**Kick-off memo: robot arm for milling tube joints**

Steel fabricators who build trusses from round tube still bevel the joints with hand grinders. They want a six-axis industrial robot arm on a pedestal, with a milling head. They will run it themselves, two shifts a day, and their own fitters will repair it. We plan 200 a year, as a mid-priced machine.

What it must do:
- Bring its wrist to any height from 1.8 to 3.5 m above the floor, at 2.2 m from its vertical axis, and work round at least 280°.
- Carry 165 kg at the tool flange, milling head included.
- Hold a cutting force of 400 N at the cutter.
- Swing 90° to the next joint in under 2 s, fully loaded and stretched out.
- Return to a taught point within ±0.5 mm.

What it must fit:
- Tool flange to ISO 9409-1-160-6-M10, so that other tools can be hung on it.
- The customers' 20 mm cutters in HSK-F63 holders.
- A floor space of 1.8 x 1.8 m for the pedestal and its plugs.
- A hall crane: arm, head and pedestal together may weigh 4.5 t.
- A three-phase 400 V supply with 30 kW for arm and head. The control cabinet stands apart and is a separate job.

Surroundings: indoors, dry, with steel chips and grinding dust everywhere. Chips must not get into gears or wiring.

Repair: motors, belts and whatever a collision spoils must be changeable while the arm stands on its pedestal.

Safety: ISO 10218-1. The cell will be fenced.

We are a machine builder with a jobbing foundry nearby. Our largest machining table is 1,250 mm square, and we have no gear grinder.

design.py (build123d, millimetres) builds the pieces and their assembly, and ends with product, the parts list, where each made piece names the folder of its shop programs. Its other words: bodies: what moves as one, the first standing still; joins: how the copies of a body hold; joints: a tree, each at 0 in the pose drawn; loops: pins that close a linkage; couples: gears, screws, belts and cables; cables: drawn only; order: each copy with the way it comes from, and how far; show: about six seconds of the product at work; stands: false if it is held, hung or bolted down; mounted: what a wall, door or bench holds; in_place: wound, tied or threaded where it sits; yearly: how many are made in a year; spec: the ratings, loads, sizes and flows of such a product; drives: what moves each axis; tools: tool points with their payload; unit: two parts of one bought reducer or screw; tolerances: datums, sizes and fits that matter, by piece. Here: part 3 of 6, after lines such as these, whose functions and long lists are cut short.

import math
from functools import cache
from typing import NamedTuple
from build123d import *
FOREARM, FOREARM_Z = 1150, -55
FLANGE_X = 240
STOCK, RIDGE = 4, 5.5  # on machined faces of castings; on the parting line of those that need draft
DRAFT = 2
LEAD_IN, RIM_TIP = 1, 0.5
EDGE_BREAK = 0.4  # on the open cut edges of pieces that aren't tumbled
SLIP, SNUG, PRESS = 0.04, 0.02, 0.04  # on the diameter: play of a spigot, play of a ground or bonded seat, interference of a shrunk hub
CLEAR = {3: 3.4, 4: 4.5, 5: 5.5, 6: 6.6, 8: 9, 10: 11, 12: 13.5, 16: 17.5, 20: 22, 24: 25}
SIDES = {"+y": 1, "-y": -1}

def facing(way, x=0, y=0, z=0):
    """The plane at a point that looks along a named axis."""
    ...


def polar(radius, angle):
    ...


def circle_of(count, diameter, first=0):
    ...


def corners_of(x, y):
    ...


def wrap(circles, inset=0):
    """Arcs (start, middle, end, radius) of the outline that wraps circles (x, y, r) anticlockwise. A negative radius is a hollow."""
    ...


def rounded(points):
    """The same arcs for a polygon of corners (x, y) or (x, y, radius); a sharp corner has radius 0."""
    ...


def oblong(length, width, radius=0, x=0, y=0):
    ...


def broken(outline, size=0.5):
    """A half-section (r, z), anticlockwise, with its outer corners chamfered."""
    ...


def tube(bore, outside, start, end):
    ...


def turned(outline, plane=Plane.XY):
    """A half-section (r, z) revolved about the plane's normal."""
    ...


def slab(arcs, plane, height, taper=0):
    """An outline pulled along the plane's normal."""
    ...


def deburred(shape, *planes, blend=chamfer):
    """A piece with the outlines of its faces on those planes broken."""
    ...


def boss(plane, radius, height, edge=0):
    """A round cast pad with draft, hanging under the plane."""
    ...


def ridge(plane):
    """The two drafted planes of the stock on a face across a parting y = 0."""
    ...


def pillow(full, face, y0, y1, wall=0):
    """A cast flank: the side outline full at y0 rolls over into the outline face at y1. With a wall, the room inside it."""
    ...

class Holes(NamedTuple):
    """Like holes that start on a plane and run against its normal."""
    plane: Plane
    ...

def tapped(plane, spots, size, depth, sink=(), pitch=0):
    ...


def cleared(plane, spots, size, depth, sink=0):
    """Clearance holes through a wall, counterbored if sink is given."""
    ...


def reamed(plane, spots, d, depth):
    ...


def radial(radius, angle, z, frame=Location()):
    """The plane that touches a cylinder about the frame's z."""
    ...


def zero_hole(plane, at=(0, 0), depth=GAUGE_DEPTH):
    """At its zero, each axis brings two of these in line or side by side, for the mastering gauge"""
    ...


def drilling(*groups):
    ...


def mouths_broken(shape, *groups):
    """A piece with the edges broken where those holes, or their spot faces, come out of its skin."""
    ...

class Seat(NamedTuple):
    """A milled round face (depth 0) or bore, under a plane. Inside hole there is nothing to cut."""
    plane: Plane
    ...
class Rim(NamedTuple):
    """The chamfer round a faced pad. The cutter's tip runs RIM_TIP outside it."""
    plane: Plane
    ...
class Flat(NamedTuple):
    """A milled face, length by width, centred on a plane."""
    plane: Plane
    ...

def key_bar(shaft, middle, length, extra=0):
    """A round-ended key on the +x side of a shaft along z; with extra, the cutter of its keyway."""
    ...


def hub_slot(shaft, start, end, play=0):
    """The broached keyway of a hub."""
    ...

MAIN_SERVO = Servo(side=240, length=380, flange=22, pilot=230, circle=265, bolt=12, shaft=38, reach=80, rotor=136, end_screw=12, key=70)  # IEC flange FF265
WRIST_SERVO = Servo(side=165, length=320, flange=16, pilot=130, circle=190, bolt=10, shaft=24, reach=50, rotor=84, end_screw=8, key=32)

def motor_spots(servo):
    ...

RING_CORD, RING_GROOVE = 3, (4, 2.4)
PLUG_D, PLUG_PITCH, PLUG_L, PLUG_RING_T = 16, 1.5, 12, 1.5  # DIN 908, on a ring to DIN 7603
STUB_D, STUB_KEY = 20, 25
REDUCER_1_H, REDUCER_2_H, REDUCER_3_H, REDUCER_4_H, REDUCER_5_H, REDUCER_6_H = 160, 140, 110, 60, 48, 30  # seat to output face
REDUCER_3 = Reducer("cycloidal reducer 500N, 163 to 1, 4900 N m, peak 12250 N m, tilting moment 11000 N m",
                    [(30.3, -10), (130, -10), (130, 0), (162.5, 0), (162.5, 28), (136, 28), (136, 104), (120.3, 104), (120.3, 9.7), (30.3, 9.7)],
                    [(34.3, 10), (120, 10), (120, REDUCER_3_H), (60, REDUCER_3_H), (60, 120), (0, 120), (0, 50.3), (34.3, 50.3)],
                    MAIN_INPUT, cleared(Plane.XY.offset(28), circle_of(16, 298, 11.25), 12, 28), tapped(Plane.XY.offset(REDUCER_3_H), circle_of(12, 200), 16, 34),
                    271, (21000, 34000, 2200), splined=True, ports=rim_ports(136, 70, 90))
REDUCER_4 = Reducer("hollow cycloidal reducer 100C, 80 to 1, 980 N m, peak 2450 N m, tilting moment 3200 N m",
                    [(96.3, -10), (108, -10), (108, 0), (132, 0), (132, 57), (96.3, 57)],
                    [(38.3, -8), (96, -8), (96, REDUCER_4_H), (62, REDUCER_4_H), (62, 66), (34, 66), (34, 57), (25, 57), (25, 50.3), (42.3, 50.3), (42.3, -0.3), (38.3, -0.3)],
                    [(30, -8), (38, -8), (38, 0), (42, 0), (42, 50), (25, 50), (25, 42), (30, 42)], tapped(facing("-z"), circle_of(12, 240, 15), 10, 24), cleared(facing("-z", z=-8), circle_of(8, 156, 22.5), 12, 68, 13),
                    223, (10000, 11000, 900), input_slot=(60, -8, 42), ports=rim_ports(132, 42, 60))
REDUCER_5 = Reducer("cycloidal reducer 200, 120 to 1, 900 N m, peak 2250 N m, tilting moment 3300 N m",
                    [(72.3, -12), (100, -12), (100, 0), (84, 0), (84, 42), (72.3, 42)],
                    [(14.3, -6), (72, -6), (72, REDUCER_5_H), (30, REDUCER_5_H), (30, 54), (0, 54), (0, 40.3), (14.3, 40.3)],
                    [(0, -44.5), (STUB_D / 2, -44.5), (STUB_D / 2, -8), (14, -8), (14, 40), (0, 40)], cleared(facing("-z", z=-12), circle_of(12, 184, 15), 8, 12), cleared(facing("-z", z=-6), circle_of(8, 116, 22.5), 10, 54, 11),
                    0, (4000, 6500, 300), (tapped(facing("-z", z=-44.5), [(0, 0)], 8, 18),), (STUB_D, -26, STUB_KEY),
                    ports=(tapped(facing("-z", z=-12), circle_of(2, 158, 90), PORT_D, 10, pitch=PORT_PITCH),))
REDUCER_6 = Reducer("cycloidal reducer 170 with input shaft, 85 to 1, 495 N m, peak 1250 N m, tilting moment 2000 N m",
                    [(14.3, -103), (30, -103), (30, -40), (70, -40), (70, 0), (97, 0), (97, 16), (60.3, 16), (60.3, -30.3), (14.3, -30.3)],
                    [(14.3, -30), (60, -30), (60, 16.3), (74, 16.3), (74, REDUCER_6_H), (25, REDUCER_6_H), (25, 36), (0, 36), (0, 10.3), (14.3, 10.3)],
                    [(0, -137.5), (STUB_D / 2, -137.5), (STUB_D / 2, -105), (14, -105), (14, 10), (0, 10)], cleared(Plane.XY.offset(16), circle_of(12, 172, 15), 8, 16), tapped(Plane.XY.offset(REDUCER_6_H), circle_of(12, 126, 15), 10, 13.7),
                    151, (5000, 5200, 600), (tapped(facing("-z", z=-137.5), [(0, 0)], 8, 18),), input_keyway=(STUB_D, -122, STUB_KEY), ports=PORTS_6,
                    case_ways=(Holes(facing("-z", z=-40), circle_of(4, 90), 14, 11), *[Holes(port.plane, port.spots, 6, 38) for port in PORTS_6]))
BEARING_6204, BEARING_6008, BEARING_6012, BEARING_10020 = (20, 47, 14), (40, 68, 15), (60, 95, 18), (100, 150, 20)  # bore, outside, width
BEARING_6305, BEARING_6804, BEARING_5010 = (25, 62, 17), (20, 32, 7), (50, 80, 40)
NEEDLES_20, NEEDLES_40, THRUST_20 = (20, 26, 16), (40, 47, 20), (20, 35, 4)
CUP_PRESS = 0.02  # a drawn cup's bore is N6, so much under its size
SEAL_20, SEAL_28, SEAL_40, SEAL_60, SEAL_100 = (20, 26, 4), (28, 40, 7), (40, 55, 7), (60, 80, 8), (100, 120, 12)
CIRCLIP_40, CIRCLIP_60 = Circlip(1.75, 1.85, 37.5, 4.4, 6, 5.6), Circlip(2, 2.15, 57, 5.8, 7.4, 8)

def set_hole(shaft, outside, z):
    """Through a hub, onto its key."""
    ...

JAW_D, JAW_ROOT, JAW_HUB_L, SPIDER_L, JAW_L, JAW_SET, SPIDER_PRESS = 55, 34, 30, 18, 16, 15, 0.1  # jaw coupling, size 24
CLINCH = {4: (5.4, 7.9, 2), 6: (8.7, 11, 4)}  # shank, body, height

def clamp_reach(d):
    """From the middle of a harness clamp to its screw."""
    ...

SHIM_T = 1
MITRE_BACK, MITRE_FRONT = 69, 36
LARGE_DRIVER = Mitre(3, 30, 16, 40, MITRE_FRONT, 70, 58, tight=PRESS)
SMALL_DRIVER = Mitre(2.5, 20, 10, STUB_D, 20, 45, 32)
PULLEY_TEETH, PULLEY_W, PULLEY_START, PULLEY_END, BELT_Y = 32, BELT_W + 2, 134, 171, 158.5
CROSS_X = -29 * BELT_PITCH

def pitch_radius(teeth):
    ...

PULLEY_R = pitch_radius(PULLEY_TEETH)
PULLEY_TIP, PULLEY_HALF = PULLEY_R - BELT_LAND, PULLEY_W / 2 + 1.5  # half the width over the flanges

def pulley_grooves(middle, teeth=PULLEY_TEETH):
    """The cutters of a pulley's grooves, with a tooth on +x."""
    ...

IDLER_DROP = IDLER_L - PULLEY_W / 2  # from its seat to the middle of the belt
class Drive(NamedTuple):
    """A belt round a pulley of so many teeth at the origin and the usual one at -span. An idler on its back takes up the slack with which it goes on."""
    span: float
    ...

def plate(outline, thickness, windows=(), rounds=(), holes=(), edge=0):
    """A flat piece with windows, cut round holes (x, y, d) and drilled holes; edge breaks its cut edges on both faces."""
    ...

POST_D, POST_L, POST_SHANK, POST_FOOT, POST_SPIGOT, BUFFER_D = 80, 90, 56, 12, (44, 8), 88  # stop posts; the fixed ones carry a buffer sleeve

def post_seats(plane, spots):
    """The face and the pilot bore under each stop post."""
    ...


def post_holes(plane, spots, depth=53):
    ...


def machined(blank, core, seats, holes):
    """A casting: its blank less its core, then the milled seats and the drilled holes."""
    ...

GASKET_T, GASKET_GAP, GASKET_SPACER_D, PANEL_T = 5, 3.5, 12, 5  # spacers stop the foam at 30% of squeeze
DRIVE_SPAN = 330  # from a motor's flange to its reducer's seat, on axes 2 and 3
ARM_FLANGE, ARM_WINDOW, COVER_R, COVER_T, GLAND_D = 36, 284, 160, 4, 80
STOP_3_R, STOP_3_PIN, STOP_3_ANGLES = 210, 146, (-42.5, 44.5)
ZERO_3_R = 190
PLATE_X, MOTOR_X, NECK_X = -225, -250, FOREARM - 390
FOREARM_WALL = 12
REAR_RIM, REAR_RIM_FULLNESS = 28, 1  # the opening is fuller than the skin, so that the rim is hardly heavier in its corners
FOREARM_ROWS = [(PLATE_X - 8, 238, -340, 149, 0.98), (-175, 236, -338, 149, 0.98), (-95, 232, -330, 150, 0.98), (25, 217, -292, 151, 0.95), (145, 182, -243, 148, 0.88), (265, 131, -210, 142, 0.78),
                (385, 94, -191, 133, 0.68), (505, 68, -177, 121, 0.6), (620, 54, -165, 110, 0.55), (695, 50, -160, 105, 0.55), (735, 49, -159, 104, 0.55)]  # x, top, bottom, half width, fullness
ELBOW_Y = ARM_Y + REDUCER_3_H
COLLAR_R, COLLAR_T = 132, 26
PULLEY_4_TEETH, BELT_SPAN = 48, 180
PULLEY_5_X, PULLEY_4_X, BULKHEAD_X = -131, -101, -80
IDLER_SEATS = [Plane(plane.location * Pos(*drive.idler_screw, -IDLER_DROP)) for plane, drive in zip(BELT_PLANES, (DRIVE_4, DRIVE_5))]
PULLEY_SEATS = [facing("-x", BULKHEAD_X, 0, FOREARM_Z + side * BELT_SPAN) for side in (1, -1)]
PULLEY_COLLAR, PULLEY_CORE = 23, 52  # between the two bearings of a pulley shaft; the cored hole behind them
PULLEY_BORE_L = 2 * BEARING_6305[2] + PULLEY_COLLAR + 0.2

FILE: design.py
WINDOWS, WINDOW_D = [facing("-y", x, -145, z) for x, z in ((-155, 155), (-155, -155))], 60  # the belts are seen and their tension is measured through them
WINDOW_FACE, WINDOW_BEVEL = WINDOW_D + 24, 4.5  # the lower one's face is sunk into the skin, and its wall is bevelled
RING_WASHER = (6.4, 18, 1.6)  # three of them keep a bearing's outer ring in its seat
BOX_SLOPE = 7
BOX = Pos(-15, 0, 240) * Rot(0, BOX_SLOPE, 0)
BOX_PADS, SPACER_D, SPACER_L, BEARER_T = (-130, 160), 20, 7, 8
BOX_LIFT = SPACER_L + BEARER_T
BOX_FEET = [(x, y) for x in BOX_PADS for y in (-45, 45)]
HOSE_EYE, HOSE_D, EYE_HOLE, BRACKET_T = (-190, -30), 44, 66, 10  # the eye's place on its bracket, from axis 4
PLATE_SPOTS = [(side * y, z) for side in (-1, 1) for y, z in ((110, 201), (136, 80), (138, FOREARM_Z), (136, -190), (109, -304))]
PLATE_DOWELS = [(137, 10), (-137, -120)]
ELBOW_SEAT = facing("-y", y=ELBOW_Y)
MOTOR_3_SEAT, MOTOR_3_HOLE = facing("+y", y=ELBOW_Y + DRIVE_SPAN), 204
NECK = facing("+x", NECK_X, 0, FOREARM_Z)
COLLAR_BACK = facing("-x", NECK_X - COLLAR_T, 0, FOREARM_Z)
BULKHEAD = facing("-x", BULKHEAD_X, 0, FOREARM_Z)
STOP_3_SPOTS = [polar(STOP_3_R, a) for a in STOP_3_ANGLES]
POST_SEAT_T, POST_BOSS, POST_CORE, STOP_RIB_T = 118, 60, 18, 18  # each buffer's boss is cored, is tied to the reducer's pad, and stands in a rib that runs from wall to wall along its load
STOP_3_PAD = [(0, -10, 140), (115, -172, 34), (*STOP_3_SPOTS[0], 50), (195, -95, 32), (180, 80, 32), (*STOP_3_SPOTS[1], 48)]
ELBOW_PAD_R, ZERO_BOSS_R = 164, 16
POST_PADS, ZERO_3_PAD = [Plane(ELBOW_SEAT.location * Pos(*at)) for at in STOP_3_SPOTS], Plane(ELBOW_SEAT.location * Pos(0, -ZERO_3_R))
# As the casting freezes, the reducer's pad feeds the bosses through a thick field in the bulkhead, two pads under the roof and a rib behind the zero boss
FEED_T = 28
FEED_FIELD = [(-130, -110, 20), (0, FOREARM_Z - BELT_SPAN, 50), (44, -156, 24), (0, FOREARM_Z, 76), (45, 225, 20), (-130, 225, 20)]  # y, z, radius
ROOF_PAD_W = 124  # they take the screws of the box's feet; the rear one deepens toward the bulkhead
ROOF_PADS = [(oblong(length, ROOF_PAD_W, 16, x), BOX_LIFT + depth) for x, length, depth in ((BOX_PADS[0] + 10, 54, 29), (BOX_PADS[0] + 55, 78, 37), (BOX_PADS[1], 40, 37))]
ZERO_RIB, ZERO_RIB_DEPTH = [(0, -ZERO_3_R, ZERO_BOSS_R + 2), (0, -140, 24)], 48

FOREARM_SEATS = {"-y": [Seat(ELBOW_SEAT, 420, hole=70), Seat(ELBOW_SEAT, 260, 11, 70, True), Seat(ELBOW_SEAT.offset(-11), SEAL_60[1], SEAL_60[2], 70, True), *post_seats(ELBOW_SEAT, STOP_3_SPOTS),
                        *[Seat(plane, WINDOW_FACE, hole=WINDOW_D) for plane in WINDOWS], Rim(WINDOWS[1].offset(WINDOW_BEVEL + RIM_TIP), WINDOW_FACE - 2 * RIM_TIP, WINDOW_BEVEL),
                        Rim(ELBOW_SEAT, 2 * ELBOW_PAD_R), Rim(ZERO_3_PAD, 2 * ZERO_BOSS_R), *[Rim(pad, POST_D + 4) for pad in POST_PADS]],
                 "+y": [Seat(MOTOR_3_SEAT, 350, hole=MOTOR_3_HOLE), Seat(MOTOR_3_SEAT, MAIN_SERVO.pilot, 5, MOTOR_3_HOLE, True), Rim(MOTOR_3_SEAT, 2 * ELBOW_PAD_R)],
                 "-x": [Flat(facing("-x", PLATE_X, 0, -51), 320, 600), *[Seat(plane, 40) for plane in IDLER_SEATS], Seat(BULKHEAD, 140, hole=84), Seat(BULKHEAD, BEARING_6012[1], BEARING_6012[2], 84, True),
                        *[seat for plane in PULLEY_SEATS for seat in (Seat(plane, 102, hole=PULLEY_CORE), Seat(plane, BEARING_6305[1], PULLEY_BORE_L, PULLEY_CORE, True))]],
                 "+x": [Seat(NECK, 280, hole=174), Seat(NECK, 216, 11, 174, True), Rim(NECK, 2 * COLLAR_R)],
                 "collar": [Seat(COLLAR_BACK, 280, hole=216, ring=True)]}
ELBOW_RING_HOLES = tapped(ELBOW_SEAT, REDUCER_3.case_holes.spots, 12, 25)
ELBOW_MOTOR_HOLES = tapped(MOTOR_3_SEAT, motor_spots(MAIN_SERVO), 12, 26)
COLLAR_HOLES = cleared(COLLAR_BACK, REDUCER_4.case_holes.spots, 10, COLLAR_T)
BOX_HOLES = tapped(Plane(BOX * Pos(0, 0, 4 - BOX_LIFT)), BOX_FEET, 8, 24, (SPACER_D + 2, 4))
REAR_RING_HOLES = [tapped(plane, circle_of(3, size[1] + 13, 90), 6, 13) for plane, size in zip((BULKHEAD, *PULLEY_SEATS), (BEARING_6012, BEARING_6305, BEARING_6305))]
REAR_IDLER_HOLES = [tapped(plane, [(0, 0)], 8, 21) for plane in IDLER_SEATS]
FOREARM_HOLES = [ELBOW_RING_HOLES, ELBOW_MOTOR_HOLES, post_holes(ELBOW_SEAT, STOP_3_SPOTS), COLLAR_HOLES, BOX_HOLES, *REAR_RING_HOLES, *REAR_IDLER_HOLES,
                 tapped(facing("-x", PLATE_X), [(y, -z) for y, z in PLATE_SPOTS], 8, 19), reamed(facing("-x", PLATE_X), [(y, -z) for y, z in PLATE_DOWELS], 8, 13),
                 zero_hole(ELBOW_SEAT, (0, -ZERO_3_R)), zero_hole(facing("+z", NECK_X - COLLAR_T / 2, 0, FOREARM_Z + COLLAR_R))]


def forearm_section(x, top, bottom, half, fullness, wall=0):
    """A full oval across the forearm, with draft from its parting on y = 0."""
    middle, high, half = (top + bottom) / 2, (top - bottom) / 2 - wall, half - wall
    lean = fullness * half * math.tan(math.radians(DRAFT))
    quarters = [Edge.make_bezier(*[(x, side * y, middle + up * z) for y, z in ((0, high), (fullness * half, high - lean), (half, fullness * high), (half, 0))]) for side, up in ((1, 1), (1, -1), (-1, -1), (-1, 1))]
    return Face(Wire(quarters))


def forearm_body(wall):
    with BuildPart() as body:
        loft([forearm_section(*row, wall) for row in FOREARM_ROWS])
    return body.part


@cache
def forearm_blank():
    with BuildPart() as blank:
        add(forearm_body(0))
        add(turned([(0, -COLLAR_T - 14), (100, -COLLAR_T - 14), (109, -COLLAR_T - 3.5), (COLLAR_R, -COLLAR_T - 2, 6), (COLLAR_R, 8), (0, 8)], NECK))
        for plane in ridge(NECK) + ridge(facing("-x", PLATE_X)):
            split(bisect_by=plane, keep=Keep.BOTTOM)
        add([boss(seat.offset(STOCK), ELBOW_PAD_R, 70) for seat in (ELBOW_SEAT, MOTOR_3_SEAT)])
        add([boss(pad.offset(STOCK), POST_D / 2 + 2, STOCK - ELBOW_Y) for pad in POST_PADS])
        add(slab(wrap(STOP_3_PAD), ELBOW_SEAT.offset(ELBOW_Y), -ELBOW_Y - 2, DRAFT))
        add(boss(ZERO_3_PAD.offset(STOCK), ZERO_BOSS_R, 50))
        add(boss(WINDOWS[0].offset(STOCK - 1), WINDOW_D / 2 + 10, 60, 8))
        add([slab(rounded(oblong(44, 60, 4)), Plane(BOX * facing(side, x, 0, -BOX_LIFT - 26).location), 60, DRAFT) for x in BOX_PADS for side in ("+y", "-y")])
    return blank.part

@cache
def forearm_core():
    """The belt room and the room in the arm, with the bulkhead between; prints at both ends and on axis 3."""
    axis = facing("+x", 0, 0, FOREARM_Z)
    with BuildPart() as core:
        add(forearm_body(FOREARM_WALL))
        split(bisect_by=facing("+x", PLATE_X + 28), keep=Keep.TOP)
        add([boss(Plane(seat.location * Pos(0, 0, -36) * Rot(180, 0, 0)), 160, 40, 6) for seat in (ELBOW_SEAT, MOTOR_3_SEAT)], mode=Mode.SUBTRACT)
        add(turned([(0, BULKHEAD_X - STOCK), (64, BULKHEAD_X - STOCK), (74, BULKHEAD_X + 8), (400, BULKHEAD_X + 8), (400, BULKHEAD_X + 20), (74, BULKHEAD_X + 20), (64, BULKHEAD_X + 32), (0, BULKHEAD_X + 32)], axis), mode=Mode.SUBTRACT)
        add(slab(wrap(FEED_FIELD), facing("+x", BULKHEAD_X + 8), FEED_T), mode=Mode.SUBTRACT)
        add(slab(wrap(ZERO_RIB), ELBOW_SEAT, -ZERO_RIB_DEPTH), mode=Mode.SUBTRACT)
        add([turned([(0, -PULLEY_BORE_L - 6), (39, -PULLEY_BORE_L - 6), (40, -24), (47, -17), (47, STOCK), (0, STOCK)], plane) for plane in PULLEY_SEATS], mode=Mode.SUBTRACT)
        add([boss(plane.offset(STOCK), 15, BULKHEAD_X + 30 - plane.origin.X) for plane in IDLER_SEATS], mode=Mode.SUBTRACT)
        add([boss(facing("+y", u, ELBOW_Y + POST_SEAT_T, v), POST_BOSS / 2, POST_SEAT_T - 4, 12) for u, v in STOP_3_SPOTS], mode=Mode.SUBTRACT)
        add(boss(facing("+y", STOP_3_SPOTS[1][0], -FOREARM_WALL, STOP_3_SPOTS[1][1]), 34, -ELBOW_Y - POST_SEAT_T - FOREARM_WALL - 1, 6))
        for angle in STOP_3_ANGLES:
            add(slab(rounded(oblong(STOP_RIB_T, 700, x=STOP_3_R)), Plane(ELBOW_SEAT.location * Rot(0, 0, angle)), 4 - POST_SEAT_T), mode=Mode.SUBTRACT)
        add([slab(rounded(pad), Plane(BOX * Pos(0, 0, -drop)), drop) for pad, drop in ROOF_PADS], mode=Mode.SUBTRACT)
        add([turned(tube(0, POST_CORE, -30, POST_SEAT_T + 2), facing("+y", u, ELBOW_Y, v)) for u, v in STOP_3_SPOTS])
        extrude(forearm_section(PLATE_X - 50, *FOREARM_ROWS[0][1:4], REAR_RIM_FULLNESS, REAR_RIM), 80, dir=(1, 0, 0))
        add([turned(tube(0, PULLEY_CORE, -PULLEY_BORE_L - 10, 10), plane) for plane in PULLEY_SEATS])
        add([turned(tube(0, WINDOW_D, -50, 30), plane) for plane in WINDOWS])
        add(turned([(0, BULKHEAD_X - 10), (42, BULKHEAD_X - 10), (42, 550), (87, NECK_X - 70), (87, NECK_X + 50), (0, NECK_X + 50)], axis))
        add(turned([(0, ELBOW_Y - 40), (35, ELBOW_Y - 40), (35, 0), (40, 0), (40, 40 - ELBOW_Y), (0, 40 - ELBOW_Y)], facing("+y")))
        add(turned(tube(0, MOTOR_3_HOLE, -42, 40), MOTOR_3_SEAT))
    return core.part


def make_forearm():
    return machined(forearm_blank(), forearm_core(), FOREARM_SEATS, FOREARM_HOLES)


BRACKET_SCREWS, BRACKET_TURN = slice(6, 8), -30  # of the collar's twelve; about axis 4
BRACKET_OUTLINE = [(-94, 56, 3), (-135, 50, 20), (-236, 10, 40), (-236, -76, 40), (-130, -76, 40), (-94, -56, 3), (-120.5, 0, 108)]
BRACKET_ROUNDS = [(*HOSE_EYE, EYE_HOLE), *[(y, z, CLEAR[10]) for y, z in COLLAR_HOLES.spots[5:7]]]


def make_hose_bracket():
    return plate(BRACKET_OUTLINE, BRACKET_T, rounds=BRACKET_ROUNDS)


PLATE_T, PLATE_BORE = PLATE_X - MOTOR_X, 90
MOTOR_SEATS = [facing("-x", MOTOR_X, 0, FOREARM_Z + z) for z in (BELT_SPAN, -BELT_SPAN, 0)]  # of axes 4, 5 and 6
PLATE_SEATS = {"+x": [Flat(facing("+x", PLATE_X, 0, -51), 320, 600)],
               "-x": [Flat(facing("-x", MOTOR_X, 0, -51), 320, 600), *[Seat(seat, WRIST_SERVO.pilot, 5, PLATE_BORE, True) for seat in MOTOR_SEATS]]}
PLATE_MOTOR_HOLES = [tapped(seat, motor_spots(WRIST_SERVO), WRIST_SERVO.bolt, PLATE_T + 3) for seat in MOTOR_SEATS]
PLATE_SCREW_HOLES = cleared(facing("-x", MOTOR_X), [(y, -z) for y, z in PLATE_SPOTS], 8, PLATE_T)
PLATE_HOLES = [*PLATE_MOTOR_HOLES, PLATE_SCREW_HOLES, reamed(facing("+x", PLATE_X), PLATE_DOWELS, 8, PLATE_T + 3)]


@cache
def motor_plate_blank():
    with BuildPart() as blank:
        loft([forearm_section(PLATE_X + STOCK, *FOREARM_ROWS[0][1:]), forearm_section(MOTOR_X - STOCK, *FOREARM_ROWS[0][1:], 1.5)])
        add([turned([(0, -PLATE_T - STOCK), (PLATE_BORE / 2, -PLATE_T - STOCK), (PLATE_BORE / 2 + 1, STOCK), (0, STOCK)], seat) for seat in MOTOR_SEATS], mode=Mode.SUBTRACT)
    return blank.part


def make_motor_plate():
    return deburred(machined(motor_plate_blank(), None, PLATE_SEATS, PLATE_HOLES), MOTOR_SEATS[0])


OUTER_D, MIDDLE_D = BEARING_6012[0], BEARING_6008[0]
SET_HOLES_4, SET_HOLES_5 = set_hole(OUTER_D, 2 * pitch_radius(PULLEY_4_TEETH), 0), set_hole(MIDDLE_D, 2 * PULLEY_R, 0)

# Each wrist motor drives through a jaw coupling; the pull of a belt goes into two ball bearings in the bulkhead. Places are x of the forearm
SPIDER_X = MOTOR_X + WRIST_SERVO.reach
STUB_X = SPIDER_X + SPIDER_L
HUB_X = STUB_X + JAW_HUB_L
PULLEY_SHAFT_D, PULLEY_BEARINGS = BEARING_6305[0], (BULKHEAD_X, BULKHEAD_X + BEARING_6305[2] + PULLEY_COLLAR)
PULLEY_SHAFT = broken([(0, STUB_X), (STUB_D / 2, STUB_X), (STUB_D / 2, HUB_X), (PULLEY_SHAFT_D / 2, HUB_X), (PULLEY_SHAFT_D / 2, PULLEY_BEARINGS[1] - PULLEY_COLLAR), (16, PULLEY_BEARINGS[1] - PULLEY_COLLAR),
                       (16, PULLEY_BEARINGS[1]), (PULLEY_SHAFT_D / 2, PULLEY_BEARINGS[1]), (PULLEY_SHAFT_D / 2, PULLEY_BEARINGS[1] + BEARING_6305[2]), (0, PULLEY_BEARINGS[1] + BEARING_6305[2])])
HUB_KEY, PULLEY_KEY = (STUB_D, HUB_X - JAW_SET, STUB_KEY), (PULLEY_SHAFT_D, (HUB_X + BULKHEAD_X) / 2, 40)  # shaft, middle, length
MOTOR_PULLEY_L, TEETH_AT, MOTOR_HUB, MOTOR_NOSE = BULKHEAD_X - HUB_X, PULLEY_5_X - HUB_X, 48, 34
PULLEY_SIDE = [(MOTOR_NOSE / 2, 0), (MOTOR_NOSE / 2, 2), (MOTOR_HUB / 2, 2), (MOTOR_HUB / 2, TEETH_AT - PULLEY_W / 2), (PULLEY_TIP, TEETH_AT - PULLEY_W / 2), (PULLEY_TIP, TEETH_AT + PULLEY_W / 2),
               (MOTOR_HUB / 2, TEETH_AT + PULLEY_W / 2), (MOTOR_HUB / 2, MOTOR_PULLEY_L - 2), (MOTOR_NOSE / 2, MOTOR_PULLEY_L - 2), (MOTOR_NOSE / 2, MOTOR_PULLEY_L)]
MOTOR_PULLEY = broken([((PULLEY_SHAFT_D + SNUG) / 2, 0), *PULLEY_SIDE, ((PULLEY_SHAFT_D + SNUG) / 2, MOTOR_PULLEY_L)])
MOTOR_SET_HOLE = set_hole(PULLEY_SHAFT_D, MOTOR_HUB, 45)


def make_pulley_shaft():
    with BuildPart() as shaft:
        add(turned(PULLEY_SHAFT))
        add([key_bar(*key, 1) for key in (HUB_KEY, PULLEY_KEY)], mode=Mode.SUBTRACT)
    return shaft.part


def make_motor_pulley():
    """It has no flanges, so that the belt slides onto it. Turned end for end, it serves the other belt."""
    with BuildPart() as pulley:
        add(turned(MOTOR_PULLEY))
        add([*pulley_grooves(TEETH_AT), hub_slot(PULLEY_SHAFT_D, 0, MOTOR_PULLEY_L), *drilling(MOTOR_SET_HOLE)], mode=Mode.SUBTRACT)
    return pulley.part


class Shaft(NamedTuple):
    """One of the three concentric shafts. Places are x of the forearm."""
    d: int
    bore: float
    start: float
    end: float
    keys: tuple
    seats: tuple = ((), ())  # the steps of the bore at its rear and at its front end: diameter, depth
    groove: tuple = ()  # the circlip, and the front flank of its groove


APEX_X, TUBE_KEY = FOREARM + CROSS_X, 18
FRONT_FACE = -LARGE_DRIVER.back - SHIM_T  # of the front bearing, from the apex
FRONT_BEARING_X = APEX_X + FRONT_FACE - BEARING_6008[2]
TAIL_RING = (20.1, 24, 2)  # between the coupling and the sealed bearing that locates the inner shaft
LARGE_SEAT, SMALL_SEAT = (NEEDLES_40[1] - CUP_PRESS, NEEDLES_40[2]), (NEEDLES_20[1] - CUP_PRESS, 90)  # two bearings well apart at each end keep the inner shaft from whirling
OUTER_SHAFT = Shaft(OUTER_D, 44, PULLEY_4_X - PULLEY_HALF, NECK_X + 41, (PULLEY_4_X, NECK_X + 24), ((LARGE_SEAT,), (LARGE_SEAT,)), (CIRCLIP_60, BULKHEAD_X + BEARING_6012[2] + CIRCLIP_60.slot))
MIDDLE_SHAFT = Shaft(MIDDLE_D, 24, HUB_X + TAIL_RING[2], APEX_X - SMALL_DRIVER.back - SHIM_T - THRUST_20[2], (PULLEY_5_X, APEX_X - 60.5), ((BEARING_6804[1:], SMALL_SEAT), (SMALL_SEAT,)), (CIRCLIP_40, FRONT_BEARING_X))
INNER_SHAFT = Shaft(STUB_D, 0, STUB_X, APEX_X - SMALL_DRIVER.front, (HUB_X - JAW_SET, APEX_X - 33))
INNER_END = tapped(Plane.XY.offset(INNER_SHAFT.end), [(0, 0)], 8, 18)
SMALL_NEEDLES_X = (MIDDLE_SHAFT.start + SMALL_SEAT[1] - NEEDLES_20[2], MIDDLE_SHAFT.end - SMALL_SEAT[1], MIDDLE_SHAFT.end - NEEDLES_20[2])


def stepped_bore(steps):
    """Corners (r, z) from the mouth inward; each step has a lead-in."""
    tops = [0, *[depth for _, depth in steps]]
    return [corner for (d, depth), top in zip(steps, tops) for corner in ((d / 2 + LEAD_IN / 2, -top), (d / 2, -top - LEAD_IN / 2), (d / 2, -depth))]


def long_shaft(size, *holes):
    r, lead = size.d / 2, LEAD_IN if size.bore else LEAD_IN / 4  # the inner shaft is too long for the lathe, and is only deburred
    with BuildPart() as shaft:
        add(turned([(size.bore / 2, size.start), (r - lead, size.start), (r, size.start + 2 * lead), (r, size.end - 2 * lead), (r - lead, size.end), (size.bore / 2, size.end)]))
        for steps, mouth in zip(size.seats, (facing("-z", z=size.start), facing("+z", z=size.end))):
            if steps:
                add(turned([(0, 0), *stepped_bore(steps), (0, -steps[-1][1])], mouth), mode=Mode.SUBTRACT)
        if size.groove:
            clip, flank = size.groove
            add(turned(tube(clip.groove, size.d + 2, flank - clip.slot, flank)), mode=Mode.SUBTRACT)
        add([key_bar(size.d, z, TUBE_KEY, 1) for z in size.keys] + drilling(*holes), mode=Mode.SUBTRACT)
    return shaft.part


def make_outer_shaft():
    return long_shaft(OUTER_SHAFT)


def make_middle_shaft():
    return long_shaft(MIDDLE_SHAFT)


def make_inner_shaft():
    return long_shaft(INNER_SHAFT, INNER_END)


# The box on the forearm joins the harness to the motor leads and draws in the slack of the tool hose.
# All that enters it passes through the tray, so the lid lifts off alone.
BOX_L, BOX_W, BOX_H, BOX_T, BEND_R, SKIRT_H = 620, 360, 130, 2, 2, 24
BOX_SCREWS = [(x, BOX_H - 14) for x in (-260, 0, 260)]
BOX_INLET, BOX_OUTLET = (200, 58, GLAND_D), (-200, 83, 32)  # x, height, diameter: the harness on the right, the leads of motor 3 on the left
HOOD_WINDOW, HOOD_SPOTS, HOOD_T = (130, 80, 10), [*corners_of(78, 42), (-78, 106), (78, 106)], 5  # the last two lie under the tray
TRAY_W, TRAY_H = BOX_W - 2 * BOX_T, BOX_H - BOX_T - GASKET_GAP
END_W, SIDE_L, CORNER_GAP, CORNER_H = TRAY_W - 10, BOX_L - 10, 0.5, 4.5  # the walls are so wide at their bends; above CORNER_H they close up, and the corners are welded
END_WALL_W = TRAY_W - 2 * BOX_T - 2 * CORNER_GAP
BOX_LEADS = [(-5, 0, 14), (8, 0, 8)]  # power and feedback in the grommet: x, y, diameter
# The hose is clamped in the box, and rolls in a loop between two guides by half the retractor's stroke. The loop's radius is over 8 diameters of the spindle's cable
HOSE_R, HOSE_Z, HOSE_LOOP_X, HOSE_CLAMP_X = 135, 43, -145, 15
HOSE_AT = (HOSE_R, HOSE_Z)  # in the front wall
LOOP_GUIDE_OUTLINE, LOOP_GUIDE_T, PILLARS, PILLAR_THREAD = oblong(290, 340, 12, -155), 4, (15, 50), 10
LOOP_GUIDE_ROUNDS = [(x, side * y, CLEAR[6]) for x, y in ((-280, 150), (-30, 98)) for side in (-1, 1)]
RETRACTOR_D, RETRACTOR_SPAN, RETRACTOR_XS = 63, (0, BOX_L / 2 + 20), (60, 250)
RETRACTOR_FEET = [(x + u, HOSE_R - 42) for x in RETRACTOR_XS for u in (-14, 14)]
BOX_EARTH_AT = (20, -30)
FLOOR_NUT_SPOTS = [*[(x, y) for x, y, _ in LOOP_GUIDE_ROUNDS], (HOSE_CLAMP_X, clamp_reach(HOSE_D) - HOSE_R), BOX_EARTH_AT]
BEARER_OUTLINE, BEARER_ROUNDS = oblong(40, BOX_W - 20, 6), [(0, y, CLEAR[8]) for _, y in BOX_FEET[:2]]
BEARER_HOLES = tapped(Plane.XY.offset(BEARER_T), [(0, -158), (0, 158)], 6, BEARER_T + 2)
BEARER_SPOTS = [(x, y) for x in BOX_PADS for _, y in BEARER_HOLES.spots]
TRAY_SIDES = {"-y": facing("+y", y=BOX_T - TRAY_W / 2), "+y": facing("-y", y=TRAY_W / 2 - BOX_T)}  # inner faces
LID_NUT_HOLES = [Holes(TRAY_SIDES[side], [(x, up * z) for x, z in BOX_SCREWS], CLINCH[4][0], BOX_T + 1) for side, up in (("-y", -1), ("+y", 1))]
HOOD_NUT_HOLES = Holes(facing("+x", BOX_T - BOX_L / 2, 0, BOX_H / 2), HOOD_SPOTS[:4], CLINCH[4][0], BOX_T + 1)
FOOT_NUT_HOLES, FLOOR_NUT_HOLES = (Holes(facing("-z"), [(x, -y) for x, y in spots], CLINCH[size][0], BOX_T + 1) for spots, size in ((RETRACTOR_FEET, 4), (FLOOR_NUT_SPOTS, 6)))
NUT_HOLES = [*LID_NUT_HOLES, HOOD_NUT_HOLES, FOOT_NUT_HOLES]


def channel(width, height, flip=1):
    """The section of a bent U that stands on z = 0, or hangs from it."""
    out, inside = BEND_R + BOX_T, width / 2 - BOX_T
    return rounded([(-width / 2, flip * height), (-width / 2, 0, out), (width / 2, 0, out), (width / 2, flip * height), (inside, flip * height), (inside, flip * BOX_T, BEND_R), (-inside, flip * BOX_T, BEND_R), (-inside, flip * height)])


def make_box_spacer():
    return turned(tube(CLEAR[8], SPACER_D, 0, SPACER_L))


def make_box_bearer():
    return plate(BEARER_OUTLINE, BEARER_T, rounds=BEARER_ROUNDS, holes=[BEARER_HOLES])


def make_loop_guide():
    return plate(LOOP_GUIDE_OUTLINE, LOOP_GUIDE_T, rounds=LOOP_GUIDE_ROUNDS)


def pillar_hole(length):
    return tapped(Plane.XY.offset(length), [(0, 0)], 6, PILLAR_THREAD)


def make_cable_tray():
    with BuildPart() as tray:
        add(slab(channel(BOX_L, TRAY_H), facing("-y", y=END_W / 2), END_W))
        add(slab(channel(TRAY_W, TRAY_H), facing("+x", -SIDE_L / 2), SIDE_L))
        for side in (-1, 1):
            for wall in (oblong(BOX_T, END_WALL_W, x=side * (BOX_L - BOX_T) / 2), oblong(BOX_L, BOX_T, y=side * (TRAY_W - BOX_T) / 2)):
                add(slab(rounded(wall), Plane.XY.offset(CORNER_H), TRAY_H - CORNER_H))
        chamfer(tray.edges().filter_by(Axis.Z).group_by(SortBy.LENGTH)[-1], EDGE_BREAK)
        add(drilling(cleared(Plane.XY.offset(BOX_T), BOX_FEET, 8, BOX_T), cleared(Plane.XY.offset(BOX_T), BEARER_SPOTS, 6, BOX_T), Holes(facing("+x", BOX_L / 2), [HOSE_AT], RETRACTOR_D + 1, BOX_T + 1),
                     *NUT_HOLES, FLOOR_NUT_HOLES), mode=Mode.SUBTRACT)
        add([turned(tube(0, d, -BOX_T, 0), facing(side, x, y * TRAY_W / 2, z)) for (side, y), (x, z, d) in zip(SIDES.items(), (BOX_OUTLET, BOX_INLET))], mode=Mode.SUBTRACT)
        add(slab(rounded(oblong(*HOOD_WINDOW)), facing("+x", -BOX_L / 2, 0, BOX_H / 2), BOX_T), mode=Mode.SUBTRACT)
    return tray.part


def make_cable_lid():
    with BuildPart() as lid:
        add(slab(channel(BOX_W, SKIRT_H, -1), facing("+x", -BOX_L / 2, 0, BOX_H), BOX_L))
        add([turned(tube(0, CLEAR[4], -BOX_W, BOX_W), facing("+y", x, 0, z)) for x, z in BOX_SCREWS], mode=Mode.SUBTRACT)
    return deburred(lid.part, Plane.YZ.offset(-BOX_L / 2), Plane.YZ.offset(BOX_L / 2), Plane.XY.offset(BOX_H - SKIRT_H))


LID_GASKET_OUTLINE = oblong(BOX_L, TRAY_W, 2)


def make_lid_gasket():
    """The lid presses it onto the rim of the tray."""
    return plate(LID_GASKET_OUTLINE, GASKET_T)


def make_hose_retractor():
    """Its spring draws the hose back into the box."""
    with BuildPart() as retractor:
        for x in RETRACTOR_XS:
            add(slab(rounded(oblong(44, 76, 4, x, HOSE_R - 12)), Plane.XY.offset(BOX_T), HOOD_T))
            add(slab(rounded(oblong(44, 40, 0, x, HOSE_R)), Plane.XY.offset(BOX_T), HOSE_Z - HOSE_D / 2 - 4))
        add(turned(broken(tube(HOSE_D + 2, RETRACTOR_D, *RETRACTOR_SPAN), 2), facing("+x", 0, *HOSE_AT)))
        add(drilling(cleared(Plane.XY.offset(BOX_T + HOOD_T), RETRACTOR_FEET, 4, HOOD_T)), mode=Mode.SUBTRACT)
    return retractor.part


HOOD_W, HOOD_WALL, HOOD_OUTLET, HOOD_OUTLET_D = 140, 3, (55, 68), 76
HOOD_SIDE = [(-40, -20, 10), (100, -20, 10), (92, 116, 14), (10, 100, 24), (-24, 50, 24)]  # down and back from the middle of the box's end
HOOD_LEADS = [(*at, d) for at, d in zip(circle_of(6, 40, 120), (11, 8) * 3)]  # power and feedback of motors 4 to 6 in the grommet
HOOD_MOUTH = Pos(HOOD_WALL - HOOD_W / 2 + HOOD_OUTLET[1] * math.tan(math.radians(DRAFT)), *HOOD_OUTLET) * Rot(0, DRAFT - 90, 0)
HOOD_FLANGE = oblong(176, 170, 8, y=31)
HOOD_ROOT_R = HOOD_WALL / 2  # between wall and flange; the mouth behind it is rounded by one wall more
HOOD_PLATE_ROUNDS = [(x, y, CLEAR[4] if y < BOX_H / 2 else CLINCH[4][0]) for x, y in HOOD_SPOTS]


def hood_shape(wall):
    with BuildPart() as shape:
        add(slab(wrap(HOOD_SIDE, wall), facing("+x", -HOOD_W / 2), HOOD_W))
        add(slab(rounded(oblong(HOOD_W - 2 * wall, 400)), Plane.XY, HOOD_W, DRAFT), mode=Mode.INTERSECT)
        fillet([edge for edge in shape.edges() if edge.center().Z > 1 and abs(edge.center().X) > 1], 7 - wall)
    return shape.part


def hood_outlet(length):
    return turned(tube(0, HOOD_OUTLET_D, -10, length), facing("-x", -HOOD_W / 2, *HOOD_OUTLET))


def hood_flange():
    return slab(rounded(HOOD_FLANGE), Plane.XY, HOOD_T, DRAFT)


def make_cable_hood():
    """It turns the leads sideways, out to the wrist motors."""
    with BuildPart() as hood:
        add([hood_flange(), hood_shape(0)])
        add(hood_shape(HOOD_WALL), mode=Mode.SUBTRACT)
        for level, radius in enumerate((HOOD_ROOT_R + HOOD_WALL, HOOD_ROOT_R)):
            fillet(hood.faces().filter_by(Axis.Z).sort_by(Axis.Z)[level].inner_wires().edges(), radius)
        add([hood_outlet(1), *drilling(cleared(Plane.XY.offset(HOOD_T), HOOD_SPOTS, 4, HOOD_T))], mode=Mode.SUBTRACT)
    return hood.part


def make_hood_plate():
    """Between hood and tray, it closes the part of the hood that hangs under the box"""
    return plate(HOOD_FLANGE, BOX_T, [oblong(*HOOD_WINDOW)], HOOD_PLATE_ROUNDS)


# ================================================================ wrist
ROOT_X = NECK_X + REDUCER_4_H - FOREARM
CHEEK_IN, CHEEK_FLOOR, CHEEK_OUT, CHEEK_RIM, DOME_Y = 110, 126, 150, 16, 190
CHEEK = [(0, 0, 125), (CROSS_X, 0, 98)]
ROOT_R, BARREL_R, CARTRIDGE_D = 128, 72, 100
CHEEK_SPOTS = [(x, side * z) for side in (-1, 1) for x, z in (polar(117, 30), polar(117, 90), (-120, 103.5), (CROSS_X + polar(90, 125)[0], polar(90, 125)[1]))]
CARTRIDGE_SPOTS = circle_of(4, 116, 45)
WRIST_DRIVE = Drive(-CROSS_X, PULLEY_TEETH, 736, -135)
CHEEK_IDLERS = {side: Plane(facing(side, y=y * (BELT_Y - IDLER_DROP)).location * Pos(*WRIST_DRIVE.idler_screw)) for side, y in SIDES.items()}
ZERO_5_ANGLE, ACROSS = 60, facing("-y").location
STOP_5_ANGLE, PAD_D, PAD_H, PAD_WASHER_T = 37, 30, 12, 1.6
ROOT = facing("-x", ROOT_X)
# A crossed roller bearing carries the tilting body in the far cheek. Its outer ring floats behind a lip that keeps chips off its seal
TILT_LIP_D, TILT_LIP_T, TILT_FLOAT = 117, 2, 1
TILT_SEAT = CHEEK_IN + TILT_LIP_T + TILT_FLOAT + BEARING_10020[2]
TILT_PADS = {"+y": (CHEEK_FLOOR, 102), "-y": (TILT_SEAT, 88)}  # of reducer 5 and of that bearing: height, radius
CHEEK_RIB = oblong(-CROSS_X, 56, x=CROSS_X / 2)  # on each cheek's floor, it feeds that pad as it freezes


def cheek_seats(side, bore):
    y = SIDES[side]
    cross = facing(side, CROSS_X, y * CHEEK_FLOOR)
    return [Flat(facing(side, -100, y * CHEEK_OUT), 470, 270), Seat(bore.plane, 2 * TILT_PADS[side][1] + 4, hole=bore.hole), bore, Seat(cross, 138, hole=92), Seat(cross, CARTRIDGE_D, CHEEK_FLOOR - 66, 92, True),
            Seat(CHEEK_IDLERS[side], 36)]


FORK_SEATS = {"+y": cheek_seats("+y", Seat(facing("+y", 0, CHEEK_FLOOR), 168, CHEEK_FLOOR - CHEEK_IN + 1, 160, True)),
              "-y": cheek_seats("-y", Seat(facing("-y", 0, -TILT_SEAT), BEARING_10020[1], BEARING_10020[2] + TILT_FLOAT, TILT_LIP_D, True)),
              "-x": [Seat(ROOT, 280, hole=92), Seat(ROOT, 124, 16, 92, True), Seat(ROOT.offset(-16), CARTRIDGE_D, 24, 92, True)]}
FORK_COVER_HOLES = [tapped(facing(side, y=y * CHEEK_OUT), CHEEK_SPOTS, 6, 13) for side, y in SIDES.items()]
FORK_CARTRIDGE_HOLES = [tapped(facing(side, CROSS_X, y * CHEEK_FLOOR), CARTRIDGE_SPOTS, 6, 14) for side, y in SIDES.items()]
FORK_IDLER_HOLES = [tapped(plane, [(0, 0)], 8, 21) for plane in CHEEK_IDLERS.values()]
FORK_PAD_HOLES = [tapped(Plane(Pos(CROSS_X, 0, 0) * Rot(0, 90 + side * STOP_5_ANGLE, 0) * Pos(0, 0, BARREL_R - 2)), [(0, 0)], 6, 10) for side in (-1, 1)]
FORK_PLUG_HOLES = [tapped(facing(way, CROSS_X + 6, 0, z * (BARREL_R + 1)), [(0, 0)], PLUG_D, 26, (24, 5), PLUG_PITCH) for way, z in (("+z", 1), ("-z", -1))]  # vent and grease out, grease in
FORK_CASE_HOLES = tapped(facing("+y", y=CHEEK_FLOOR), REDUCER_5.case_holes.spots, 8, 19)
FORK_HOLES = [*FORK_COVER_HOLES, *FORK_CARTRIDGE_HOLES, *FORK_IDLER_HOLES, *FORK_PAD_HOLES, *FORK_PLUG_HOLES, tapped(ROOT, REDUCER_4.carrier_holes.spots, 12, 24), FORK_CASE_HOLES,
              zero_hole(facing("+z", ROOT_X + 9, 0, ROOT_R)), zero_hole(radial(CHEEK[0][2] + 1, ZERO_5_ANGLE, CHEEK_FLOOR - 4, ACROSS))]


@cache
def fork_blank():
    with BuildPart() as blank:
        add(turned([(0, ROOT_X - 8), (ROOT_R, ROOT_X - 8), (ROOT_R, ROOT_X + 22, 14), (80, CROSS_X - 36, 50), (62, CROSS_X), (0, CROSS_X)], facing("+x")))
        for plane in ridge(ROOT):
            split(bisect_by=plane, keep=Keep.BOTTOM)
        add(turned([(0, -CHEEK_IN - 4), (BARREL_R + 14, -CHEEK_IN - 4), (BARREL_R, 20 - CHEEK_IN, 30), (BARREL_R, CHEEK_IN - 20, 30), (BARREL_R + 14, CHEEK_IN + 4), (0, CHEEK_IN + 4)], facing("+y", CROSS_X)))
        for side, y in SIDES.items():
            with BuildPart() as cheek:
                add(slab(wrap(CHEEK, -1.5), facing(side, y=y * CHEEK_IN), CHEEK_OUT + STOCK - CHEEK_IN, DRAFT))
                fillet(cheek.faces().sort_by(Axis.Y)[0 if y > 0 else -1].edges(), 6)
            with BuildPart(mode=Mode.SUBTRACT):
                add(slab(wrap(CHEEK, CHEEK_RIM + 1), facing(side, y=y * (CHEEK_FLOOR - 2)), 40, -DRAFT))
            add([boss(facing(side, x, y * (top + STOCK)), r, top - CHEEK_FLOOR + 7) for x, top, r in ((0, *TILT_PADS[side]), (CROSS_X, CHEEK_FLOOR, 67))])
            add(slab(rounded(CHEEK_RIB), facing(side, y=y * (CHEEK_FLOOR - 3)), STOCK + 3, DRAFT))
            add(boss(CHEEK_IDLERS[side].offset(STOCK), 15, 22))
        add([turned(tube(0, PAD_D + 4, 0, 4), holes.plane) for holes in FORK_PAD_HOLES], mode=Mode.SUBTRACT)
    return blank.part


@cache
def fork_core():
    """The room of the mitre gears, with prints at its three bores, and the two holes on axis 5."""
    reach, lip, seat = CHEEK_FLOOR + 24, CHEEK_IN + TILT_LIP_T + STOCK, BEARING_10020[1] / 2 - STOCK
    with BuildPart() as core:
        add(turned([(0, -reach), (46, -reach), (46, -67), (54, -67, 3), (54, 67, 3), (46, 67), (46, reach), (0, reach)], facing("+y", CROSS_X)))
        add(turned([(0, ROOT_X - 40), (46, ROOT_X - 40), (46, ROOT_X + 32), (64, ROOT_X + 32, 6), (50, CROSS_X - 10), (0, CROSS_X - 10)], facing("+x")))
        add(turned([(0, -reach), (seat, -reach), (seat, -lip), (TILT_LIP_D / 2, -lip), (TILT_LIP_D / 2, 0), (80, 0), (80, reach), (0, reach)], facing("+y")))
    return core.part


def make_wrist_fork():
    return mouths_broken(machined(fork_blank(), fork_core(), FORK_SEATS, FORK_HOLES), *FORK_PLUG_HOLES, FORK_CASE_HOLES)


DOME_FLANGE, DOME_WALL = 8, 5
DOME_FULL, DOME_FACE = [(x, z, r - CHEEK_RIM) for x, z, r in CHEEK], [(0, 0, 78), (CROSS_X, 0, 58)]
DOME_SEATS = {"-y": [Flat(facing("-y", -100, CHEEK_OUT), 470, 270)]}
DOME_HOLES = cleared(facing("+y", y=CHEEK_OUT + DOME_FLANGE), CHEEK_SPOTS, 6, DOME_FLANGE, 2)


@cache
def wrist_cover_blank():
    with BuildPart() as blank:
        add(slab(wrap(CHEEK), facing("+y", y=CHEEK_OUT - STOCK), DOME_FLANGE + STOCK, DRAFT))
        add(pillow(DOME_FULL, DOME_FACE, CHEEK_OUT + DOME_FLANGE - 1, DOME_Y))
    return blank.part


@cache
def wrist_cover_core():
    with BuildPart() as core:
        add(pillow(DOME_FULL, DOME_FACE, CHEEK_OUT + DOME_FLANGE - 1, DOME_Y, DOME_WALL))
        add(slab(wrap(DOME_FULL, DOME_WALL), facing("-y", y=CHEEK_OUT + DOME_FLANGE - 1), 45, DRAFT))
    return core.part


def make_wrist_cover():
    return machined(wrist_cover_blank(), wrist_cover_core(), DOME_SEATS, [DOME_HOLES])


def make_wrist_pad():
    """Its screw lies on the steel washer at its foot, out of the tilting body's reach."""
    return turned([(3.3, 0), (PAD_D / 2, 0), (PAD_D / 2 - 2, PAD_H, 2), (6, PAD_H), (6, PAD_WASHER_T), (3.3, PAD_WASHER_T)])


INNER_BEARING, OUTER_BEARING = MITRE_BACK + SHIM_T, PULLEY_START - BEARING_6204[2]
INNER_SHOULDER, CROSS_SEAL = INNER_BEARING + BEARING_6204[2], 98  # between the bearings, a lip seal keeps the grease from the belt
HAND_Y = CHEEK_FLOOR - REDUCER_5_H  # half width of the tilting body

CARTRIDGE_BORE = [(23.5, PULLEY_START), (23.5, OUTER_BEARING - 0.2), (20.5, OUTER_BEARING - 0.2), (20.5, CROSS_SEAL + 4), (17, CROSS_SEAL + 4), (17, CROSS_SEAL), (SEAL_28[1] / 2, CROSS_SEAL),
                  (SEAL_28[1] / 2, INNER_SHOULDER + 2), (SEAL_28[1] / 2 + 0.7, INNER_SHOULDER), (23.5, INNER_SHOULDER), (23.5, INNER_BEARING)]
CROSS_CARTRIDGE = broken([((CARTRIDGE_D - SLIP) / 2, INNER_BEARING), ((CARTRIDGE_D - SLIP) / 2, CHEEK_FLOOR), (65, CHEEK_FLOOR), (65, PULLEY_START), *CARTRIDGE_BORE])
CARTRIDGE_HOLES = cleared(Plane.XY.offset(PULLEY_START), CARTRIDGE_SPOTS, 6, PULLEY_START - CHEEK_FLOOR)
JOURNAL_END, JOURNAL_COLLAR_R, JOURNAL_RECESS_R = TILT_SEAT + 5, 57, 26  # the collar behind the tilt bearing; the room in it for the pulley's hub
TILT_SEAT_D = BEARING_10020[0] + 0.02  # ground to m5: the tilt bearing is pressed on
TILT_JOURNAL = broken([(30 - SLIP / 2, INNER_BEARING), (30 - SLIP / 2, HAND_Y), (49.5, HAND_Y), (49.5, CHEEK_IN), (TILT_SEAT_D / 2, CHEEK_IN + 1), (TILT_SEAT_D / 2, TILT_SEAT),
                       (JOURNAL_COLLAR_R, TILT_SEAT), (JOURNAL_COLLAR_R, JOURNAL_END), (JOURNAL_RECESS_R, JOURNAL_END), (JOURNAL_RECESS_R, PULLEY_START), *CARTRIDGE_BORE])
JOURNAL_HOLES = cleared(Plane.XY.offset(JOURNAL_END), circle_of(6, 78), 8, JOURNAL_END - HAND_Y, 15)
SPIGOT_RING, JOURNAL_RING = (CARTRIDGE_D, 108), (60, INNER_BEARING + 2)  # O-rings keep the grease from the belts: the bore that each seals, the start of its groove
CARTRIDGE_BACK = ROOT_X + 6 - CROSS_X  # from the apex
CARTRIDGE_RIM, CARTRIDGE_RING = CARTRIDGE_BACK + 10 - RING_GROOVE[1], 121  # an O-ring seals the rim and keeps it against reducer 4
CARTRIDGE_NOSE = CARTRIDGE_BACK - 8  # it holds the lip seal of the middle shaft
FRONT_RING_HOLES = tapped(Plane.XY.offset(FRONT_FACE), circle_of(3, BEARING_6008[1] + 13, 90), 6, 13)
INPUT_CARTRIDGE = broken([(SEAL_40[1] / 2, CARTRIDGE_NOSE), (33, CARTRIDGE_NOSE), (33, CARTRIDGE_BACK), (61.5, CARTRIDGE_BACK), (61.5, CARTRIDGE_RIM), ((CARTRIDGE_D - SLIP) / 2, CARTRIDGE_RIM),
                          ((CARTRIDGE_D - SLIP) / 2, FRONT_FACE), (BEARING_6008[1] / 2, FRONT_FACE), (BEARING_6008[1] / 2, FRONT_FACE - BEARING_6008[2]), (29.5, FRONT_FACE - BEARING_6008[2]),
                          (29.5, CARTRIDGE_BACK + 2), (25.5, CARTRIDGE_BACK + 2), (25.5, CARTRIDGE_NOSE + SEAL_40[2]), (SEAL_40[1] / 2, CARTRIDGE_NOSE + SEAL_40[2])])
CROSS_START, CROSS_END = MITRE_FRONT + SHIM_T + 0.5, PULLEY_END - 0.5
SEAL_TRACK = (INNER_SHOULDER + 4, OUTER_BEARING - 4)
CROSS_SHAFT = broken([(0, CROSS_START), (STUB_D / 2, CROSS_START), (STUB_D / 2, INNER_SHOULDER), (12.8, INNER_SHOULDER), *[(SEAL_28[0] / 2, z) for z in SEAL_TRACK], (12.8, OUTER_BEARING),
                      (STUB_D / 2, OUTER_BEARING), (STUB_D / 2, CROSS_END), (0, CROSS_END)])
CROSS_KEYS = (53, 152)
CROSS_HOLES = [tapped(facing("-z", z=CROSS_START), [(0, 0)], 8, 18), tapped(facing("+z", z=CROSS_END), [(0, 0)], 8, 18)]


def drilled_round(outline, *holes):
    with BuildPart() as piece:
        add(turned(outline))
        add(drilling(*holes), mode=Mode.SUBTRACT)
    return piece.part


def groove_floor(bore):
    return bore - 2 * RING_GROOVE[1]


def spigot_ring(bore):
    """The mean diameter of the O-ring in that groove."""
    return bore - RING_CORD + 0.5


def sealed_round(outline, ring, *holes):
    bore, start = ring
    with BuildPart() as piece:
        add(drilled_round(outline, *holes))
        add(turned(tube(groove_floor(bore), bore + 2, start, start + RING_GROOVE[0])), mode=Mode.SUBTRACT)
    return piece.part


def make_cross_cartridge():
    return sealed_round(CROSS_CARTRIDGE, SPIGOT_RING, CARTRIDGE_HOLES)


def make_tilt_journal():
    return sealed_round(TILT_JOURNAL, JOURNAL_RING, JOURNAL_HOLES)


def make_input_cartridge():
    return drilled_round(INPUT_CARTRIDGE, FRONT_RING_HOLES)


def make_cross_shaft():
    with BuildPart() as shaft:
        add(drilled_round(CROSS_SHAFT, *CROSS_HOLES))
        add([key_bar(STUB_D, z, STUB_KEY, 1) for z in CROSS_KEYS], mode=Mode.SUBTRACT)
    return shaft.part


FLANGE_T, BELL_R, HAND_R = 35, 105, 80
BELL_X = FLANGE_X - FLANGE_T - REDUCER_6_H
BELL = facing("+x", BELL_X)
HAND_SEATS = {"+y": [Seat(facing("+y", y=HAND_Y), 176), Seat(facing("+y", y=HAND_Y), 60, 7, 0, True)],
              "-y": [Seat(facing("-y", y=-HAND_Y), 176, hole=52), Seat(facing("-y", y=-HAND_Y), 60, 30, 52, True)],
              "+x": [Seat(BELL, 226, hole=132), Seat(BELL, 140, 42, 132, True), Rim(BELL, 2 * BELL_R)]}
HAND_HOLES = [tapped(facing("+y", y=HAND_Y), REDUCER_5.carrier_holes.spots, 10, 20), tapped(facing("-y", y=-HAND_Y), JOURNAL_HOLES.spots, 8, 18), tapped(BELL, REDUCER_6.case_holes.spots, 8, 18)]
HAND_PLUG_HOLES = tapped(facing("+z", z=HAND_R + 1), [(0, 0), (85, 0)], PLUG_D, 40, (24, 12), PLUG_PITCH)  # grease in, vent
HAND_TOP_HOLES = [HAND_PLUG_HOLES, zero_hole(radial(HAND_R - 2, ZERO_5_ANGLE, 60, ACROSS)), zero_hole(facing("+z", BELL_X - 15, 0, BELL_R))]


@cache
def tilt_body_blank():
    with BuildPart() as blank:
        add(turned([(0, -HAND_Y - STOCK), (HAND_R - 3, -HAND_Y - STOCK), (HAND_R, 0), (HAND_R - 3, HAND_Y + STOCK), (0, HAND_Y + STOCK)], facing("+y")))
        add(turned([(0, 0), (64, 0), (74, 100, 40), (BELL_R, 134, 16), (BELL_R, BELL_X + 8), (0, BELL_X + 8)], facing("+x")))
        for plane in ridge(BELL):
            split(bisect_by=plane, keep=Keep.BOTTOM)
    return blank.part


@cache
def tilt_body_core():
    with BuildPart() as core:
        add(turned([(0, -HAND_Y - 40), (26, -HAND_Y - 40), (26, -49), (47, -49, 8), (47, 49, 8), (0, 49)], facing("+y")))
        add(turned([(0, 0), (40, 0), (54, 100, 20), (66, 128), (66, BELL_X + 50), (0, BELL_X + 50)], facing("+x")))
    return core.part


def make_tilt_body():
    return mouths_broken(machined(tilt_body_blank(), tilt_body_core(), HAND_SEATS, HAND_HOLES + HAND_TOP_HOLES), HAND_PLUG_HOLES)


# Tool flange to ISO 9409-1-160-6-M10
ISO_D, ISO_CIRCLE, ISO_PILOT, ISO_PIN = 200, 160, 100, 10
ISO_SPOTS = circle_of(6, ISO_CIRCLE, 30)
TOOL_FLANGE = broken([(0, 7 - FLANGE_T), (25, 7 - FLANGE_T), (25, -FLANGE_T), (ISO_D / 2, -FLANGE_T), (ISO_D / 2, 0), (ISO_PILOT / 2, 0), (ISO_PILOT / 2, -8), (0, -8)], LEAD_IN)
FLANGE_SCREW_HOLES = cleared(Plane.XY, REDUCER_6.carrier_holes.spots, 10, FLANGE_T, 12)
FLANGE_HOLES = [FLANGE_SCREW_HOLES, tapped(Plane.XY, ISO_SPOTS, 10, 20), reamed(Plane.XY, [(ISO_CIRCLE / 2, 0)], ISO_PIN, 13)]
FLANGE_ZERO_HOLE = zero_hole(radial(ISO_D / 2, 0, -24))


def make_tool_flange():
    return drilled_round(TOOL_FLANGE, *FLANGE_HOLES, FLANGE_ZERO_HOLE)


# ================================================================ milling head
# The head has z toward the flange and x toward the cutter.
ADAPTER_BACK, ADAPTER_FRONT, HEAD_W, ADAPTER_T, SIDE_T = -130, 150, 190, 30, 20
SPINDLE_DROP, SPINDLE_ANGLE, SPINDLE_OUT = 300, 45, 25  # its axis under the flange; its slope; its seat along the axis
SPINDLE = Pos(0, 0, -SPINDLE_DROP) * Rot(0, 90 + SPINDLE_ANGLE, 0) * Pos(0, 0, SPINDLE_OUT)
SPINDLE_SIDE, SPINDLE_L, NOSE_D, NOSE_L, CUTTER_TIP = 160, 510, 130, 190, 340
MOUNT_H, MOUNT_T = 200, 30
SPINDLE_SPOTS = circle_of(4, 172, 45)
ADAPTER_XS, MOUNT_XS, ADAPTER_LIP = (-100, -30, 50, 120), (-65, 0, 65), 25
ADAPTER_PINS, MOUNT_PINS, HEAD_DOWEL, HEAD_WASHER = (-65, 85), (-85, 85), (10, 35), (10.5, 20, 2)  # dowels, reamed through side and edge together, take the cutting force
ADAPTER_OUTLINE = oblong(ADAPTER_FRONT + ADAPTER_LIP - ADAPTER_BACK, HEAD_W, x=(ADAPTER_FRONT + ADAPTER_LIP + ADAPTER_BACK) / 2)
ADAPTER_PILOT = 6
ADAPTER_SCREW_HOLES = cleared(facing("-z", z=-ADAPTER_T), ISO_SPOTS, 10, ADAPTER_T)
ADAPTER_SIDE_HOLES = [tapped(facing(side, 0, y * HEAD_W / 2, -ADAPTER_T / 2), [(x, 0) for x in ADAPTER_XS], 10, 21) for side, y in SIDES.items()]
ADAPTER_PIN_HOLE = Holes(Plane.XY, [(ISO_CIRCLE / 2, 0)], ISO_PIN + 0.2, 13)
MOUNT_SIDE_HOLES = [tapped(facing(side, 0, y * HEAD_W / 2, MOUNT_T / 2), [(x, 0) for x in MOUNT_XS], 10, 21) for side, y in SIDES.items()]
ADAPTER_DOWEL_HOLES, MOUNT_DOWEL_HOLES = ([reamed(holes.plane, [(x, 0) for x in pins], HEAD_DOWEL[0], 17) for holes in edges] for edges, pins in ((ADAPTER_SIDE_HOLES, ADAPTER_PINS), (MOUNT_SIDE_HOLES, MOUNT_PINS)))
MOUNT_HOLES = cleared(Plane.XY.offset(MOUNT_T), SPINDLE_SPOTS, 10, MOUNT_T)
MOUNT_SEAT = Seat(Plane.XY.offset(MOUNT_T), NOSE_D, MOUNT_T, 0, True)


def beside_spindle(across, along):
    point = (SPINDLE * Pos(across, 0, along)).position
    return point.X, point.Z


HEAD_SIDE_OUTLINE = [(ADAPTER_BACK, 0, 2), (ADAPTER_BACK, -130, 30), (*beside_spindle(MOUNT_H / 2, -40), 20), (*beside_spindle(MOUNT_H / 2, MOUNT_T), 2),
                     (*beside_spindle(-MOUNT_H / 2, MOUNT_T), 10), (ADAPTER_FRONT, -215, 30), (ADAPTER_FRONT, 0, 2)]
HEAD_SIDE_ROUNDS = [(10, -135, 90)]
GUARD_SPOTS = [(55, -18), (84, -18)]  # across and along the spindle
